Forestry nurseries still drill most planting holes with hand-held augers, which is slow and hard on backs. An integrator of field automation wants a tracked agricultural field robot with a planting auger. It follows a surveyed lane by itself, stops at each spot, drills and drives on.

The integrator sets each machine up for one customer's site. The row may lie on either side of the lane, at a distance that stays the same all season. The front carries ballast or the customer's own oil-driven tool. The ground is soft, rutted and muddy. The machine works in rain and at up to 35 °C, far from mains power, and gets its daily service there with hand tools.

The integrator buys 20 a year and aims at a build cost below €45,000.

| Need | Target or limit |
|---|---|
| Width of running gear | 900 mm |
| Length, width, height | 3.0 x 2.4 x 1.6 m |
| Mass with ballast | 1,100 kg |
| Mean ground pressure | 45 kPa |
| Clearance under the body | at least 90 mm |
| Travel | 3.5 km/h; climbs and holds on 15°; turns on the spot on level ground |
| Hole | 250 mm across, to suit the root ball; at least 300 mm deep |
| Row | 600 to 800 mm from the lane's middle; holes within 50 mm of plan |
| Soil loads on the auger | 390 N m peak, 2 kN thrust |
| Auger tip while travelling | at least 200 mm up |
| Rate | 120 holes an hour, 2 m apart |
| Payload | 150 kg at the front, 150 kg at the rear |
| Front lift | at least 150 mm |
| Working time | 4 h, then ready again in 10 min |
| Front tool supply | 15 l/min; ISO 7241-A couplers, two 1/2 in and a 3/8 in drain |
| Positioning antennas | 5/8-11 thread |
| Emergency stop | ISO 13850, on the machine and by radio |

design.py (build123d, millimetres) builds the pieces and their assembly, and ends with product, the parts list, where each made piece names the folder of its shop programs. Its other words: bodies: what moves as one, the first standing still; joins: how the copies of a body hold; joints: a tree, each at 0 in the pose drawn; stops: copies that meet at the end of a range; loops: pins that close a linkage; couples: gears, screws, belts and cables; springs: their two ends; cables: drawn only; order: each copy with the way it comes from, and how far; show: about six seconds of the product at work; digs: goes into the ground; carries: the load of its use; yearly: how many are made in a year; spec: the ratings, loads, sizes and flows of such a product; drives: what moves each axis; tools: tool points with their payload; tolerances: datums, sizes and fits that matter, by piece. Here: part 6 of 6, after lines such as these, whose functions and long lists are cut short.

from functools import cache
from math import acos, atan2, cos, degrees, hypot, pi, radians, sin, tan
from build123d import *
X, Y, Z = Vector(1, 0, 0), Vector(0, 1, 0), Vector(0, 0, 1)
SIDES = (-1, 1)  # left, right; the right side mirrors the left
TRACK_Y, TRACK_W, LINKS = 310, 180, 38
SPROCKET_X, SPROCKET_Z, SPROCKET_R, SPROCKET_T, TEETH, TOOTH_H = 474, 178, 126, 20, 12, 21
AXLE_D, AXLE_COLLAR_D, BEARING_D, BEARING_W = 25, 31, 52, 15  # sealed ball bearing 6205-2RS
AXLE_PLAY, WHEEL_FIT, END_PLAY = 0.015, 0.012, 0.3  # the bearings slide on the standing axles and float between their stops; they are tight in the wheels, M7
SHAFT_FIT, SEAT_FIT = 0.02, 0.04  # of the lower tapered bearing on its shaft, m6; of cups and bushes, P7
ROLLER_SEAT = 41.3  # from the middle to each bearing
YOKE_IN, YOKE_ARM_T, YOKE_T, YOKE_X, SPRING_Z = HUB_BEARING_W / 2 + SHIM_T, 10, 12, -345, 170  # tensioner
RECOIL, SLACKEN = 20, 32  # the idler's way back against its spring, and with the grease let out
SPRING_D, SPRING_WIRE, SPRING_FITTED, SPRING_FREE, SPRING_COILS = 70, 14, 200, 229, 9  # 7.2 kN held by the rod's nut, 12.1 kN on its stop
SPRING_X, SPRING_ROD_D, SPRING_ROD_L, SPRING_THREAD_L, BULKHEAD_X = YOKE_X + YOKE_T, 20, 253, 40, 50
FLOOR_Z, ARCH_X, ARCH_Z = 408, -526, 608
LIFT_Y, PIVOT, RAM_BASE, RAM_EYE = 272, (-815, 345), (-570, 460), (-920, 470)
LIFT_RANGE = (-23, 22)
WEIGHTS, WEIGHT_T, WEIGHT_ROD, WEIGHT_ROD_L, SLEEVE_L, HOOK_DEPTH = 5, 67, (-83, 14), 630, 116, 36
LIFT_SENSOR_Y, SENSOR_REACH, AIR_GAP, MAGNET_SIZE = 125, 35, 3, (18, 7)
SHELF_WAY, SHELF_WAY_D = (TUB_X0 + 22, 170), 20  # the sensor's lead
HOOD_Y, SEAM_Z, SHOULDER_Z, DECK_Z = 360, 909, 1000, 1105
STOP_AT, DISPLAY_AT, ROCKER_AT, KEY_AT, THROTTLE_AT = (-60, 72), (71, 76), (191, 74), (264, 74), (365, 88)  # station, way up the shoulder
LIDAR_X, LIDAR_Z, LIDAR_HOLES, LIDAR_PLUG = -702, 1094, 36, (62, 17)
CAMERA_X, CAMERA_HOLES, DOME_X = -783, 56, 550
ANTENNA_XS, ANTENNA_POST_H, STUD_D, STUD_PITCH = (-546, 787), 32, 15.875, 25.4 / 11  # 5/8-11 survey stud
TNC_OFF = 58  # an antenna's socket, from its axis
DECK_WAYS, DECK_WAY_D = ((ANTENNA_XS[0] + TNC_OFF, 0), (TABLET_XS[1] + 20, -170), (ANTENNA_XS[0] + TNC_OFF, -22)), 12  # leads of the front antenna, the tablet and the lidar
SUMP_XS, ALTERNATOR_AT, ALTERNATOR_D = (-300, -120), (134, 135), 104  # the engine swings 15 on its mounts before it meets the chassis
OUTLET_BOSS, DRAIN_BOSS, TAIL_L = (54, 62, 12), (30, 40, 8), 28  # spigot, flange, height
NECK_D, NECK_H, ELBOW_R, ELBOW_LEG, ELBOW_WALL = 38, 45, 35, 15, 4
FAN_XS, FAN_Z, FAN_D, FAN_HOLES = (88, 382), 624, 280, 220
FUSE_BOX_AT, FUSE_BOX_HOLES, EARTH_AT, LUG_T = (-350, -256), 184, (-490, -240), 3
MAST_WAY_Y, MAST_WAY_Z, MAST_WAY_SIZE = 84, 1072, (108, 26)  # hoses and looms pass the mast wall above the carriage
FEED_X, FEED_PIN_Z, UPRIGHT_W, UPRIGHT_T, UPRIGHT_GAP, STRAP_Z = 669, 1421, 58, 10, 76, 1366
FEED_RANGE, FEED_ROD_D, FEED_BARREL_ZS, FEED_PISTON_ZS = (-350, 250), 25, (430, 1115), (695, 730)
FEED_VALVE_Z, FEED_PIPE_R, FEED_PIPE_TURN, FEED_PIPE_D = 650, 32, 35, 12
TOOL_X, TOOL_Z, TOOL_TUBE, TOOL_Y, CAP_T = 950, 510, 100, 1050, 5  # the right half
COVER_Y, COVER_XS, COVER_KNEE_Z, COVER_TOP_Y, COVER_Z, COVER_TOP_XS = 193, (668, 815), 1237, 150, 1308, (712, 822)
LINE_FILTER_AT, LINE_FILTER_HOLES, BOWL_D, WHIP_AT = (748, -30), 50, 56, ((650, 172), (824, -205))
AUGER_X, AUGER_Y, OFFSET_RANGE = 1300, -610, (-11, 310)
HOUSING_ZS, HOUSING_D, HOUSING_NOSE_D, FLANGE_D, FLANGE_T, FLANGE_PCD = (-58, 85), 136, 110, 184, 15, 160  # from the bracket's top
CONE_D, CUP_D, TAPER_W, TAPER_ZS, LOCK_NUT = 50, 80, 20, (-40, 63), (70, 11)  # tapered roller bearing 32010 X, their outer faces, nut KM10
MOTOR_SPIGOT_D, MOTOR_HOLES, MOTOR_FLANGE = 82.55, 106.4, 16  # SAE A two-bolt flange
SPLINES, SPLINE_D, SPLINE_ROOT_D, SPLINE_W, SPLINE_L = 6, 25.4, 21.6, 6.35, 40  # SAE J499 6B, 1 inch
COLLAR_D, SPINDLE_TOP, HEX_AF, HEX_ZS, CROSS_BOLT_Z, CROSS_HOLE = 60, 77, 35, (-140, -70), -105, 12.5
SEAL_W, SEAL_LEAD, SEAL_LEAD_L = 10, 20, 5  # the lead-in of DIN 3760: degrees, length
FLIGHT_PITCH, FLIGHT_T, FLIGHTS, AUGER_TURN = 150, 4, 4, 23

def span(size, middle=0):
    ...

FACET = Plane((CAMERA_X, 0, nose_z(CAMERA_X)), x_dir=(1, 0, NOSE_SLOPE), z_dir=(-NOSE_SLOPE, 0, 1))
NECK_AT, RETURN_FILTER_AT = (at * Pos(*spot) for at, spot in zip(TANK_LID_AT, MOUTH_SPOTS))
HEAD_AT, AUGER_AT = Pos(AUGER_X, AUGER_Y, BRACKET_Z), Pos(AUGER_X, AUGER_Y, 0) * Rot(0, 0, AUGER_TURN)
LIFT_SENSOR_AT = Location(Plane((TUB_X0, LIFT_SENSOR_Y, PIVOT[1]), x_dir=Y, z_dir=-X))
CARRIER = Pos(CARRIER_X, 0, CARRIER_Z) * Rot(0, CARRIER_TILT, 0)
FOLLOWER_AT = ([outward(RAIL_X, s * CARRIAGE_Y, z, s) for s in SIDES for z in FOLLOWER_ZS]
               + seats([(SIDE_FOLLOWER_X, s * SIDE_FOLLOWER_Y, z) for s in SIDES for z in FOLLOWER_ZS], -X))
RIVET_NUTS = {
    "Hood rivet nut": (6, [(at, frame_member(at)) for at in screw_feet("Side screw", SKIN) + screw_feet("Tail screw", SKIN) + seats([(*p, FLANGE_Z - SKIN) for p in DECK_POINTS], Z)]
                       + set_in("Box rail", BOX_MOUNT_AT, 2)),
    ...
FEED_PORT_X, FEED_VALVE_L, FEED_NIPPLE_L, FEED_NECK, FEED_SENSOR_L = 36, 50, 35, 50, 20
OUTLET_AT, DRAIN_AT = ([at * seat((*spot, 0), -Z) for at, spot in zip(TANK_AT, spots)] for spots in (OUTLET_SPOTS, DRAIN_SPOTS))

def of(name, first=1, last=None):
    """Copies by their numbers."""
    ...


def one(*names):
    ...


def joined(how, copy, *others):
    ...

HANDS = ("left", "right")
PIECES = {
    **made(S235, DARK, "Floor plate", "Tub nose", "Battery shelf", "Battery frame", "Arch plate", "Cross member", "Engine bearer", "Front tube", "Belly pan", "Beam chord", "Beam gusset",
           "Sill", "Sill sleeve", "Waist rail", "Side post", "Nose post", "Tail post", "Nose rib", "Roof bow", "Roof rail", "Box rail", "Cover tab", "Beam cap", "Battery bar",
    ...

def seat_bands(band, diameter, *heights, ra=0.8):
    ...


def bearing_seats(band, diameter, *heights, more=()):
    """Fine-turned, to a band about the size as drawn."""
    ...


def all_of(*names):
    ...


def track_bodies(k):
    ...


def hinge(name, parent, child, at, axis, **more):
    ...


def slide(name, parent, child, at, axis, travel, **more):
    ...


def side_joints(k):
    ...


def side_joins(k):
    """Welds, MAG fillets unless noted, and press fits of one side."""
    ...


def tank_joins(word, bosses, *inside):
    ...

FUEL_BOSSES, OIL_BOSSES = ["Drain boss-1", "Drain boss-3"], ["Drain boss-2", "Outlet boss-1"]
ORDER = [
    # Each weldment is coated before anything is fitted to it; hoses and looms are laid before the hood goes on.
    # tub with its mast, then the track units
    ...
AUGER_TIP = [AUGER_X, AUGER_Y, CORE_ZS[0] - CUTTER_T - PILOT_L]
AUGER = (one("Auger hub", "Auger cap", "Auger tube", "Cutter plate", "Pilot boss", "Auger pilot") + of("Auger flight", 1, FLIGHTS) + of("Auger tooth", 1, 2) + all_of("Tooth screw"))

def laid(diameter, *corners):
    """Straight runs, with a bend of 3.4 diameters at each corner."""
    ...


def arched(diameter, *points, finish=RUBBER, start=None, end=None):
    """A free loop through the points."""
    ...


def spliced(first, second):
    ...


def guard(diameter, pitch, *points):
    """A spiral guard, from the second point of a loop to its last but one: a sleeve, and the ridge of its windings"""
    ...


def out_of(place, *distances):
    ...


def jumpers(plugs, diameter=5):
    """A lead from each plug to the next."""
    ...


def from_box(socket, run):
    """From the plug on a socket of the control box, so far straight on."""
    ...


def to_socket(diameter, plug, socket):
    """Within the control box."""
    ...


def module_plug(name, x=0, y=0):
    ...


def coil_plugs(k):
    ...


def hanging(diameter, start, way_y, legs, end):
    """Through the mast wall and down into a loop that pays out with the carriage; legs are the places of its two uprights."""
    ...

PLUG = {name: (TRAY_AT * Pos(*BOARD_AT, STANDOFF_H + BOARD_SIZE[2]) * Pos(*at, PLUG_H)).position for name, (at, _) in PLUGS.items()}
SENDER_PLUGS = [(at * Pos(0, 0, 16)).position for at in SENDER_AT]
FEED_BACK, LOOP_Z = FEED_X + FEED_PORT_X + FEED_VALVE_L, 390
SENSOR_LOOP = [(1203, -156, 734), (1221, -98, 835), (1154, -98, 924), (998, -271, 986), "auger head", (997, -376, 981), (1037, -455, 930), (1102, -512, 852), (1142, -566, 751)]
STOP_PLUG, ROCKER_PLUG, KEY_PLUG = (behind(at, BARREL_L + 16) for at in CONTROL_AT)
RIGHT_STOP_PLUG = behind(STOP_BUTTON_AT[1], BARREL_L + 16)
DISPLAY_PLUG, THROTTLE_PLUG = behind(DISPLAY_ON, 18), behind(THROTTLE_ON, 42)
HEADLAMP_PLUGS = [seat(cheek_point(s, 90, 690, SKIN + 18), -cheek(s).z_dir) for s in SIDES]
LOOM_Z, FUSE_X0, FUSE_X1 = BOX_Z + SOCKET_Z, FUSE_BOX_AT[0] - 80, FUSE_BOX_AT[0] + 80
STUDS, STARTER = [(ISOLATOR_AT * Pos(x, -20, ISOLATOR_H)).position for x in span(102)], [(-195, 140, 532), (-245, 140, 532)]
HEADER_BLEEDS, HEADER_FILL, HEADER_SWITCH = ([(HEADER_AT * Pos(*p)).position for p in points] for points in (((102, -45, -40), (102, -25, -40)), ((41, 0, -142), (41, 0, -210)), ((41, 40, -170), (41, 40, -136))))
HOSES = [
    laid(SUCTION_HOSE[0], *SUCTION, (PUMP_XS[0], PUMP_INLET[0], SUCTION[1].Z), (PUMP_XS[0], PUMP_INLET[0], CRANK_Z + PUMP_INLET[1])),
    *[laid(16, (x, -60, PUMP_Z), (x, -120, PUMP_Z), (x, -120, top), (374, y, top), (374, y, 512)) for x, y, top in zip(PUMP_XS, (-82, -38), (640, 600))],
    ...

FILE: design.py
# Rails: 12 V from the 60 Ah battery, through the isolator, to the starter's stud; from there, with the 40 A alternator, to the fuse box.
#   The key closes the fuse box's key relay, which feeds all that follows, and in its start position the starter's relay, 150 A. With the key out nothing draws current.
#   headlamps, 1 A: through the rocker switch. Glow plugs, 30 A; fans, 2 x 8 A; flashers, 1 A; stop solenoid and throttle actuator, 3 A: four relays,
#   which the control board switches through the engine loom.
#   logic, 5 A on a 10 A fuse: supply loom to the board, which passes it on to the backup battery and the computer (15 W; through it lidar 8, cameras 6,
#   receiver 3 and radio 2 W) and to the console (display 4, tablet 10 W). The board's own 3 A fuse bears only the relay coils, 0.7 A, and its 5 V, 0.1 A.
#   valves, 9 A on a 15 A fuse: supply loom, through the safety relay, to the board. Either stop button, the radio stop and the board open that relay: all spools centre,
#   the hub drives' brakes close by their springs, and the holding valves lock lift and feed. Its second contact drops the stop solenoid's relay, and the engine stops.
#   return: battery to engine block, and a strap from there to the earth lug on the floor and on to the fuse box; every loom carries its own minus.
# Drives: each valve section has a bridge, 3.6 A peak, that regulates its 1.5 A, shuts down on a short and switches both ends of its coils, so a chafed lead moves no spool.
#   left and right track, bridges 1 and 2, travel valve loom; speed sensors on the track sensor loom.
#   front lift, bridge 3; nose couplers, 4; auger feed, 5; auger spindle, 6: all on the tool valve loom.
#   lift angle sensor, its own lead; feed position and auger speed, the carriage loom.
# The engine loom brings back, by way of the fuse box: oil pressure, coolant temperature and level, the alternator's charge and speed signals, the fuel level,
#   and the level and temperature of the hydraulic oil. The controller stops the engine when one of them leaves its limits.
# Stop buttons: in series on their own four-wire loom to the safety relay. Display and throttle: console loom. Lidar and cameras: Ethernet with power, to the computer.
# Satellite antennas: coaxial, to the receiver; whips: to the radio and to the computer's modem. Board, computer, receiver, radio, display and throttle actuator share a CAN bus.
# A loom is drawn as one cable from plug to plug, without its single wires and plug bodies
CABLES = [
    laid(10, (-597, 90, 596), (-597, 90, 690), (-480, STUDS[0].Y, 690), (-480, STUDS[0].Y, STUDS[0].Z), STUDS[0]),  # battery plus
    laid(10, STUDS[1], (STARTER[0][0], STUDS[1].Y, STUDS[1].Z), *STARTER),
    laid(10, (-597, -90, 596), (-597, -90, 660), (-570, -60, 730), (-490, -60, 730)),  # battery earth
    laid(10, (EARTH_AT[0], EARTH_AT[1] + 34, FLOOR_Z + 6), (EARTH_AT[0], -186, FLOOR_Z + 6), (-484, -150, 476), (-484, -100, 476)),  # earth strap
    laid(7, (EARTH_AT[0] + 6, EARTH_AT[1] + 24, FLOOR_Z + 6), (-456, -220, 430), (FUSE_X0, -224, 440)),
    laid(10, (FUSE_X1, -226, 440), (-105, -200, 440), (-100, -180, 655), (-105, 110, 640), (-195, 150, 610), *STARTER),  # feed of the fuse box, with the starter relay's wire
    laid(7, (-397, ALTERNATOR_AT[0], 605), (-290, 140, 605), (-290, 140, 554)),  # alternator, with its signals
    laid(6, (-285, -214, 460), (-285, -190, 460), (-230, -192, 500), (-222, -188, 570), (-250, -148, 600)),  # stop solenoid and throttle actuator
    laid(6, (-405, -214, 455), (-405, -186, 455), (-440, -150, 560), (-440, -150, 748), (-440, -85, 748)),  # glow plugs
    laid(5, (-418, -214, 450), (-418, -190, 450), (-465, -165, 530), (-465, -126, 530)),  # oil pressure, coolant temperature and level
    laid(5, (-465, -126, 530), (-465, -160, 530), (-476, -150, 720), (-580, -30, 760), (-580, 0, 725), (-549, 0, 725)),
    laid(5, (-549, 0, 725), (-580, 0, 725), *HEADER_SWITCH),
    *[laid(6, (FUSE_X1, -236 - 8 * k, 420), (-150, -236 - 8 * k, 420), (-60, -176 + 8 * k, 420), (x, -160, 420), (x, -160, FAN_Z), (x, -182, FAN_Z)) for k, x in enumerate(FAN_XS)],
    laid(5, (FUSE_X0, -236, 460), (-455, -236, 460), (-460, -310, 520), (-480, -310, 690), *out_of(HEADLAMP_PLUGS[0], 60, 0)),
    laid(5, *out_of(HEADLAMP_PLUGS[0], 0, 40), (-800, -180, 700), (-800, 180, 700), *out_of(HEADLAMP_PLUGS[1], 40, 0)),
    laid(5, (FUSE_X1, -228, 420), (-160, -228, 420), (-70, -186, 420), (590, -186, 420), (590, -206, 880), (580, -128, MAST_WAY_Z), (726, -128, MAST_WAY_Z), (730, -136, 1205), (730, -157, 1205)),  # flashers
    laid(5, (730, -157, 1205), (730, -130, 1205), (800, -110, 1180), (800, 110, 1180), (730, 136, 1205), (730, 157, 1205)),
    laid(5, (FUSE_X1, -250, 460), (-140, -226, 460), (-130, -226, 858), (-130, 110, 873), (50, 110, 873), SENDER_PLUGS[0] - X * 40, SENDER_PLUGS[0] - X * 10),  # tank senders
    laid(5, SENDER_PLUGS[0] + X * 10, SENDER_PLUGS[1] - X * 10),
    laid(7, (FUSE_X1, -292, 464), (-170, -316, 464), (-155, -316, 930), (-60, -235, 960), (150, -235, 975), *out_of(ROCKER_PLUG, 40, 0)), *jumpers([ROCKER_PLUG, KEY_PLUG]),  # lamp switch and key
    # front sockets
    laid(7, *from_box("console", 26), (-113, -200, LOOM_Z), *out_of(DISPLAY_PLUG, 80, 0)), laid(5, *out_of(DISPLAY_PLUG, 0, 90), *out_of(THROTTLE_PLUG, 66, 0)),
    laid(5, *out_of(DISPLAY_PLUG, 0, 40), (DISPLAY_AT[0], -172, 820), (-100, -172, 700), (-140, -190, 620), (-226, -190, 610), (-250, -148, 600)),  # bus to the throttle actuator
    laid(6, *from_box("stop button", 38), (-125, -240, LOOM_Z), *out_of(STOP_PLUG, 30, 0)),
    laid(6, *out_of(STOP_PLUG, 0, 24), *[(STOP_AT[0], y, 1034) for y in span(420)], *out_of(RIGHT_STOP_PLUG, 24, 0)),  # on to the right stop button
    laid(8, *from_box("supply", 50), (-137, -316, 960), (-125, -316, 455), (-220, -284, 450), (FUSE_X1, -284, 450)),
    laid(8, *from_box("engine", 62), (-149, -316, 970), (-140, -316, 470), (-220, -268, 462), (FUSE_X1, -268, 462)),
    laid(5, *from_box("lift sensor", 510), (-744, 186, 860), (-744, 186, 520), (*SHELF_WAY, 450), (*SHELF_WAY, 380), (-725, LIFT_SENSOR_Y, PIVOT[1]), LIFT_SENSOR_AT.position),
    laid(6, *from_box("nose camera", 510), *out_of(Location(FACET), -60, -12)),
    spliced(laid(5, *from_box("lidar", 220), (*DECK_WAYS[2], 1030), (*DECK_WAYS[2], DECK_Z + 3)),
            arched(5, (*DECK_WAYS[2], DECK_Z + 3), (-514, -28, 1132), (-556, -30, 1124), (-604, -12, 1113), (LIDAR_X + LIDAR_PLUG[0], 0, LIDAR_Z + LIDAR_PLUG[1]), start=Z, end=-X)),
    laid(5, *from_box("front antenna", 220), (*DECK_WAYS[0], 1040), (*DECK_WAYS[0], DECK_Z + 26)),
    spliced(laid(5, *out_of(DISPLAY_PLUG, 0, 40), (*DECK_WAYS[1], 1020), (*DECK_WAYS[1], DECK_Z)),
            arched(5, (*DECK_WAYS[1], DECK_Z), (-126, -186, 1132), (-92, -226, 1134), (-84, -262, 1148), (-112, -268, 1170), (-142, -252, 1174), start=Z)),  # tablet supply
    # rear sockets
    laid(5, *from_box("left whip", 80), (560, -88, MAST_WAY_Z + 7), (WHIP_AT[1][0], -88, MAST_WAY_Z + 7), (*WHIP_AT[1], MAST_WAY_Z), (*WHIP_AT[1], DECK_Z - 12)),
    laid(6, *from_box("track sensors", 80), (478, -146, 640), (556, -70, 500), (556, -70, 330), (SPROCKET_X, -60, 260), (SPROCKET_X, -60, 202), (SPROCKET_X, -91, 202)),
    laid(5, (SPROCKET_X, -91, 202), (SPROCKET_X, -30, 202), (SPROCKET_X, 30, 156), (SPROCKET_X, 91, 156)),
    laid(8, *from_box("travel coils", 30), *out_of(coil_plugs(0)[0], 120, 0)), *jumpers(coil_plugs(0)[:2]), *jumpers(coil_plugs(0)[2:]),
    laid(8, *from_box("tool coils", 93), *out_of(coil_plugs(1)[0], 41, 0)), *jumpers(coil_plugs(1)[:4]), *jumpers(coil_plugs(1)[4:]),
    laid(5, *out_of(coil_plugs(0)[1], 0, 50), *out_of(coil_plugs(0)[2], 50, 0)), laid(5, *out_of(coil_plugs(1)[3], 0, 50), *out_of(coil_plugs(1)[4], 50, 0)),
    hanging(7, from_box("carriage", 110), -94, ((882, -60), (856, 0)), (FEED_BACK, 0, FEED_VALVE_Z + 30)),
    laid(5, "carriage", *[(x, 0, FEED_BARREL_ZS[0] - FEED_SENSOR_L / 2) for x in (FEED_X + 15, 800)], (800, 0, FEED_VALVE_Z + 30), (FEED_BACK, 0, FEED_VALVE_Z + 30)),  # stroke sensor
    arched(7, "carriage", (FEED_BACK, -22, FEED_VALVE_Z + 26), (850, -44, 668), (1000, -150, 640), (1130, -180, 672), *SENSOR_LOOP, (1186, -590, 680), (1238, -596, 664), start=X, end=X),
    *guard(35, 26, "carriage", (1130, -180, 672), *SENSOR_LOOP, (1186, -590, 680)),
    laid(6, *from_box("tail camera", 20), (DOME_X, 0, LOOM_Z), (DOME_X, 0, DECK_Z - 12)),
    laid(5, *from_box("rear antenna", 83), (560, 96, MAST_WAY_Z), (770, 96, MAST_WAY_Z), (780, 120, 1130), (790, 120, 1200), (ANTENNA_XS[1] + TNC_OFF, 0, 1280), (ANTENNA_XS[1] + TNC_OFF, 0, COVER_Z + 26)),
    laid(5, *from_box("right whip", 83), (560, 128, MAST_WAY_Z), (WHIP_AT[0][0], 128, MAST_WAY_Z), (*WHIP_AT[0], MAST_WAY_Z), (*WHIP_AT[0], DECK_Z - 12)),
    # within the box: the leads of its sockets, then those between board and modules
    *[to_socket(4, PLUG[plug], socket) for plug, some in (("console", ["console"]), ("supply", ["supply"]), ("engine", ["engine"]), ("sensors", ["lift sensor", "track sensors", "carriage"]),
                                                          ("travel coils", ["travel coils"]), ("tool coils", ["tool coils"])) for socket in some],
    *[to_socket(3, module_plug(module, *at), socket) for socket, module, at in (
        ("stop button", "Safety relay", (0, -40)), ("supply", "Safety relay", (0, -20)), ("nose camera", "Navigation computer", (-40, 30)), ("lidar", "Navigation computer", (-20, 30)),
        ("tail camera", "Navigation computer", (50, 30)), ("left whip", "Navigation computer", (50, -30)), ("front antenna", "Satellite receiver", (0, 20)),
        ("rear antenna", "Satellite receiver", (0, 0)), ("right whip", "Radio modem", (0, 0)))],
    *[laid(4, a, (a.X, a.Y, z), (b.X, b.Y, z), b) for a, b, z in (
        (PLUG["bus"], module_plug("Navigation computer", 10, 10), 1006), (module_plug("Navigation computer", 50), module_plug("Radio modem", 0, -20), 1006),
        (module_plug("Navigation computer", 30, 20), module_plug("Satellite receiver", 0, -20), 1012), (PLUG["supply"], module_plug("Safety relay", 0, 30), 1012),
        (module_plug("Radio modem", 0, 20), module_plug("Safety relay", 0, -30), 1006), (PLUG["safety"], module_plug("Safety relay"), 1018), (PLUG["engine"], module_plug("Safety relay", 0, 15), 1015),
        (module_plug("Navigation computer", -20, -20), module_plug("Backup battery", 0, -30), 1018))],
]


product = {
    "name": "Tracked agricultural field robot with planting auger",
    "yearly": 20,
    "pieces": PIECES,
    "bodies": {
        "frame": one("Floor plate"),
        **track_bodies(0), **track_bodies(1),
        "lift frame": [c for name in ("Lift arm", "Arm hub", "Carrier post", "Clevis pin", "Weight sleeve", "Weight washer", "Weight nut") for c in of(name, 1, 2)]
        + of("Arm bush", 1, 4) + of("Arm ear", 1, 4) + of("Pin washer", 5, 6) + of("Pin nut", 5, 6) + of("Ballast weight", 1, WEIGHTS) + one("Carrier bar", "Weight rod", "Keeper screw", "Magnet arm", "Sensor magnet"),
        "carriage": [c for name, n in (("Carriage side", 2), ("Beam cap", 2), ("Beam gusset", 2), ("Follower collar", 4), ("Follower lug", 4), ("Follower stud", 8), ("Follower nut", 8)) for c in of(name, 1, n)]
        + one("Lower tie", "Upper tie", "Carriage web", "Tool beam", "Beam chord", "Feed barrel", "Feed valve") + of("Trunnion block", 1, 2) + all_of("Trunnion screw"),
        **{f"carriage roller {n}": of("Follower roller", n) for n, _ in enumerate(FOLLOWER_AT, 1)},
        "auger head": one("Clamp plate", "Head bracket", "Spindle housing", "Spindle seal", "Grease nipple", "Auger motor") + of("Clamp strap", 1, 2) + of("Bearing cup", 1, 2)
        + all_of("Clamp bolt", "Clamp nut", "Housing bolt", "Housing nut", "Motor screw"),
        "auger": AUGER + one("Spindle", "Spindle lock nut", "Auger motor shaft", "Cross bolt", "Cross nut") + of("Bearing cone", 1, 2),
    },
    "joins": side_joins(0) + side_joins(1) + tank_joins("Fuel", FUEL_BOSSES) + tank_joins("Oil", OIL_BOSSES, "Tank baffle-1")
    + joined("weld", "Tub nose-1", one("Front tube", "Battery shelf")) + joined("weld", "Mast wall-1", one("Floor plate", "Guide bar")) + joined("weld", "Battery shelf-1", "Battery frame-1") + joined("weld", "Sensor facet-1", "Lidar pedestal-1")
    + joined("weld", "Fuel tank lid-1", "Filler neck-1") + joined("weld", "Carriage web-1", one("Lower tie", "Upper tie")) + joined("weld", "Tool beam-1", "Beam chord-1")
    + joined("weld", "Clamp plate-1", "Head bracket-1") + joined("weld", "Auger cap-1", "Auger hub-1") + joined("weld", "Cutter plate-1", "Pilot boss-1")
    + joined("weld", "Lift arm-2", "Magnet arm-1") + joined("weld", "Tail post-1", "Tail backing-1")
    + joined("weld", "Rear panel-1", of("Cooler duct", 1, 2)) + joined("weld", *of("Cooler duct", 1, 2))  # TIG tacks
    + joined("glue", "Cooler-1", "Duct seal-1") + joined("glue", "Middle deck-1", of("Deck seal", 1, 2))
    + [[f"{name}-{k}", host, "crimp"] for name, (_, places) in RIVET_NUTS.items() for k, (_, host) in enumerate(places, 1)]  # upset behind the wall
    + joined("clamp", "Filler elbow-1", "Filler cap-1") + joined("clamp", "Filler elbow-2", "Filler neck-1")
    + joined("weld", "Auger tube-1", one("Auger cap", "Cutter plate"), of("Auger flight", 1, FLIGHTS))  # the flights are also butt-welded end to end
    + joined("press", "Spindle housing-1", of("Bearing cup", 1, 2), "Spindle seal-1") + joined("press", "Spindle-1", "Bearing cone-1")
    + joined("press", "Box rail-1", "Cooler bush-1") + joined("press", "Box rail-2", "Cooler bush-2"),
    "joints": side_joints(0) + side_joints(1) + [
        hinge("front lift", "frame", "lift frame", (PIVOT[0], 0, PIVOT[1]), Y, range=list(LIFT_RANGE)),
        slide("auger feed", "frame", "carriage", (FEED_X, 0, FEED_VALVE_Z), Z, FEED_RANGE),
        *[hinge(f"carriage roller {n}", "carriage", f"carriage roller {n}", at.position, Plane(at).z_dir) for n, at in enumerate(FOLLOWER_AT, 1)],
        # unbolted, the head also goes on the right half of the beam
        slide("auger offset", "carriage", "auger head", (TOOL_X, AUGER_Y, TOOL_Z), -Y, OFFSET_RANGE, holds_by=["Clamp strap-1", "Tool beam-1"]),
        hinge("auger spindle", "auger head", "auger", HEAD_AT.position, -Z),
    ],
    "stops": [*[{"joint": f"{hand} recoil", "at": at, "between": pair} for k, hand in enumerate(HANDS, 1)
                for at, pair in ((0, [f"Spring nut-{k}", f"Spring seat-{k}"]), (RECOIL, [f"Spring rod-{k}", f"Grease cylinder-{k}"]))],
              *[{"joint": "auger feed", "at": at, "between": one("Feed barrel", "Feed rod")} for at in FEED_RANGE],
              {"joint": "auger offset", "at": OFFSET_RANGE[0], "between": ["Clamp bolt-4", "Beam chord-1"]},
              {"joint": "auger offset", "at": OFFSET_RANGE[1], "between": one("Clamp plate", "Beam cap")}],
    "loops": [{"between": [f"{hand} lift rod", "lift frame"], "at": [RAM_EYE[0], s * LIFT_Y, RAM_EYE[1]], "axis": list(Y)} for hand, s in zip(HANDS, SIDES)],
    "couples": [{"follows": follower, "drive": f"{hand} track", "between": [wheel, f"Sprocket-{k + 1}"], "belt": f"Rubber track-{k + 1}"} for k, hand in enumerate(HANDS)
                for follower, wheel in [(f"{hand} idler", f"Idler-{k + 1}"), *[(f"{hand} roller {i + 1}", f"Track roller-{3 * k + i + 1}") for i in range(3)]]],
    "springs": [{"copy": f"Recoil spring-{k + 1}", "from": [f"{HANDS[k]} yoke", [SPRING_X, s * TRACK_Y, SPRING_Z]], "to": ["frame", [SPRING_X + SPRING_FITTED, s * TRACK_Y, SPRING_Z]]}
                for k, s in enumerate(SIDES)],
    "drives": [
        *[{"joint": f"{hand} track", "by": [f"Travel motor-{k}", f"Travel drum-{k}"], "rated": 430, "peak": 490, "speed": 492, "brake": True} for k, hand in enumerate(HANDS, 1)],
        {"joint": "front lift", "by": ["Lift barrel-1", "Lift rod-1"], "rated": 2300, "peak": 2600, "speed": 12, "brake": True},
        # upward, 55 bar on the annulus against 6 bar in the return; down, the reduced 10 bar and its weight press with 2 kN, and 2.5 kN would lift the tail.
        # A stuck auger rocks the robot back onto its sprockets; the controller stops the feed when the robot pitches.
        {"joint": "auger feed", "by": one("Feed rod", "Feed barrel"), "rated": 3000, "peak": 3400, "speed": 150, "brake": True},
        {"joint": "auger spindle", "by": one("Auger motor", "Auger motor shaft"), "rated": 345, "peak": 390, "speed": 750},
    ],
    "tools": [{"on": "Auger pilot-1", "at": AUGER_TIP, "payload_kg": 105},  # soil and its drag; with head and auger, 150 kg on the beam
              {"on": "Carrier bar-1", "at": list((CARRIER * Pos(WEIGHT_ROD[0], 0, WEIGHT_ROD[1])).position), "payload_kg": 150}],
    "digs": AUGER,
    "cables": HOSES + CABLES,
    "order": ORDER,
    "show": [
        {"move": {"auger feed": FEED_RANGE[1], "front lift": 18}, "seconds": 1.2},
        {"move": {"left track": 360, "right track": 360}, "seconds": 1.5, "steady": True},
        {"move": {"auger feed": 0, "auger spindle": 360, "front lift": -10}, "seconds": 0.8},
        {"move": {"auger feed": FEED_RANGE[0], "auger spindle": 1440}, "seconds": 2, "steady": True},
        {"move": {"auger feed": 0, "auger spindle": 1800, "front lift": 0}, "seconds": 1},
    ],
    "carries": [{"on": ["Carrier bar-1"], "newtons": 1500}],
    "tolerances": {
        "Roller axle": bearing_seats("js6", AXLE_D - AXLE_PLAY, *span(2 * ROLLER_SEAT + BEARING_W)), "Idler axle": bearing_seats("js6", AXLE_D - AXLE_PLAY, 0),
        "Track roller": bearing_seats("JS7", BEARING_D - WHEEL_FIT, *span(2 * ROLLER_SEAT + BEARING_W)), "Idler": bearing_seats("JS7", BEARING_D - WHEEL_FIT, 0),
        "Spindle": bearing_seats("js6", CONE_D + SHAFT_FIT, TAPER_ZS[0] + TAPER_W / 2, more=seat_bands("js6", CONE_D - SHAFT_FIT, TAPER_ZS[1] - TAPER_W / 2)
                                 + seat_bands("h9", COLLAR_D, HOUSING_ZS[0] + SEAL_W / 2, ra=0.4) + seat_bands("H8", SPLINE_ROOT_D, SPINDLE_TOP - SPLINE_L / 2, ra=1.6)),
        "Spindle housing": bearing_seats("JS7", CUP_D - SEAT_FIT, TAPER_ZS[0] + TAPER_W / 2, TAPER_ZS[1] - TAPER_W / 2,
                                         more=seat_bands("JS8", MOTOR_SPIGOT_D + 0.05, HOUSING_ZS[1] - 4, ra=1.6)),
    },
    "spec": {
        "grams": 950000,
        "volts": 12,
        "work": [{"drive": "front lift", "by": "fluid", "out": "front lift", "travel": LIFT_RANGE[1] - LIFT_RANGE[0], "newtons": 400000, "rated": 2300000}],  # N mm
        "loads": [{"joint": "auger spindle", "newton_metres": 390}, {"on": "Auger pilot-1", "newtons": 2000, "way": list(Z), "at": AUGER_TIP}],
        "flows": [{"of": "diesel", "bar": 0, "in": list(out_of(NECK_AT, NECK_H - 2)[0]), "out": list(out_of(OUTLET_AT[0], DRAIN_BOSS[2] + TAIL_L - 2)[0]), "bore": 6}],
    },
}
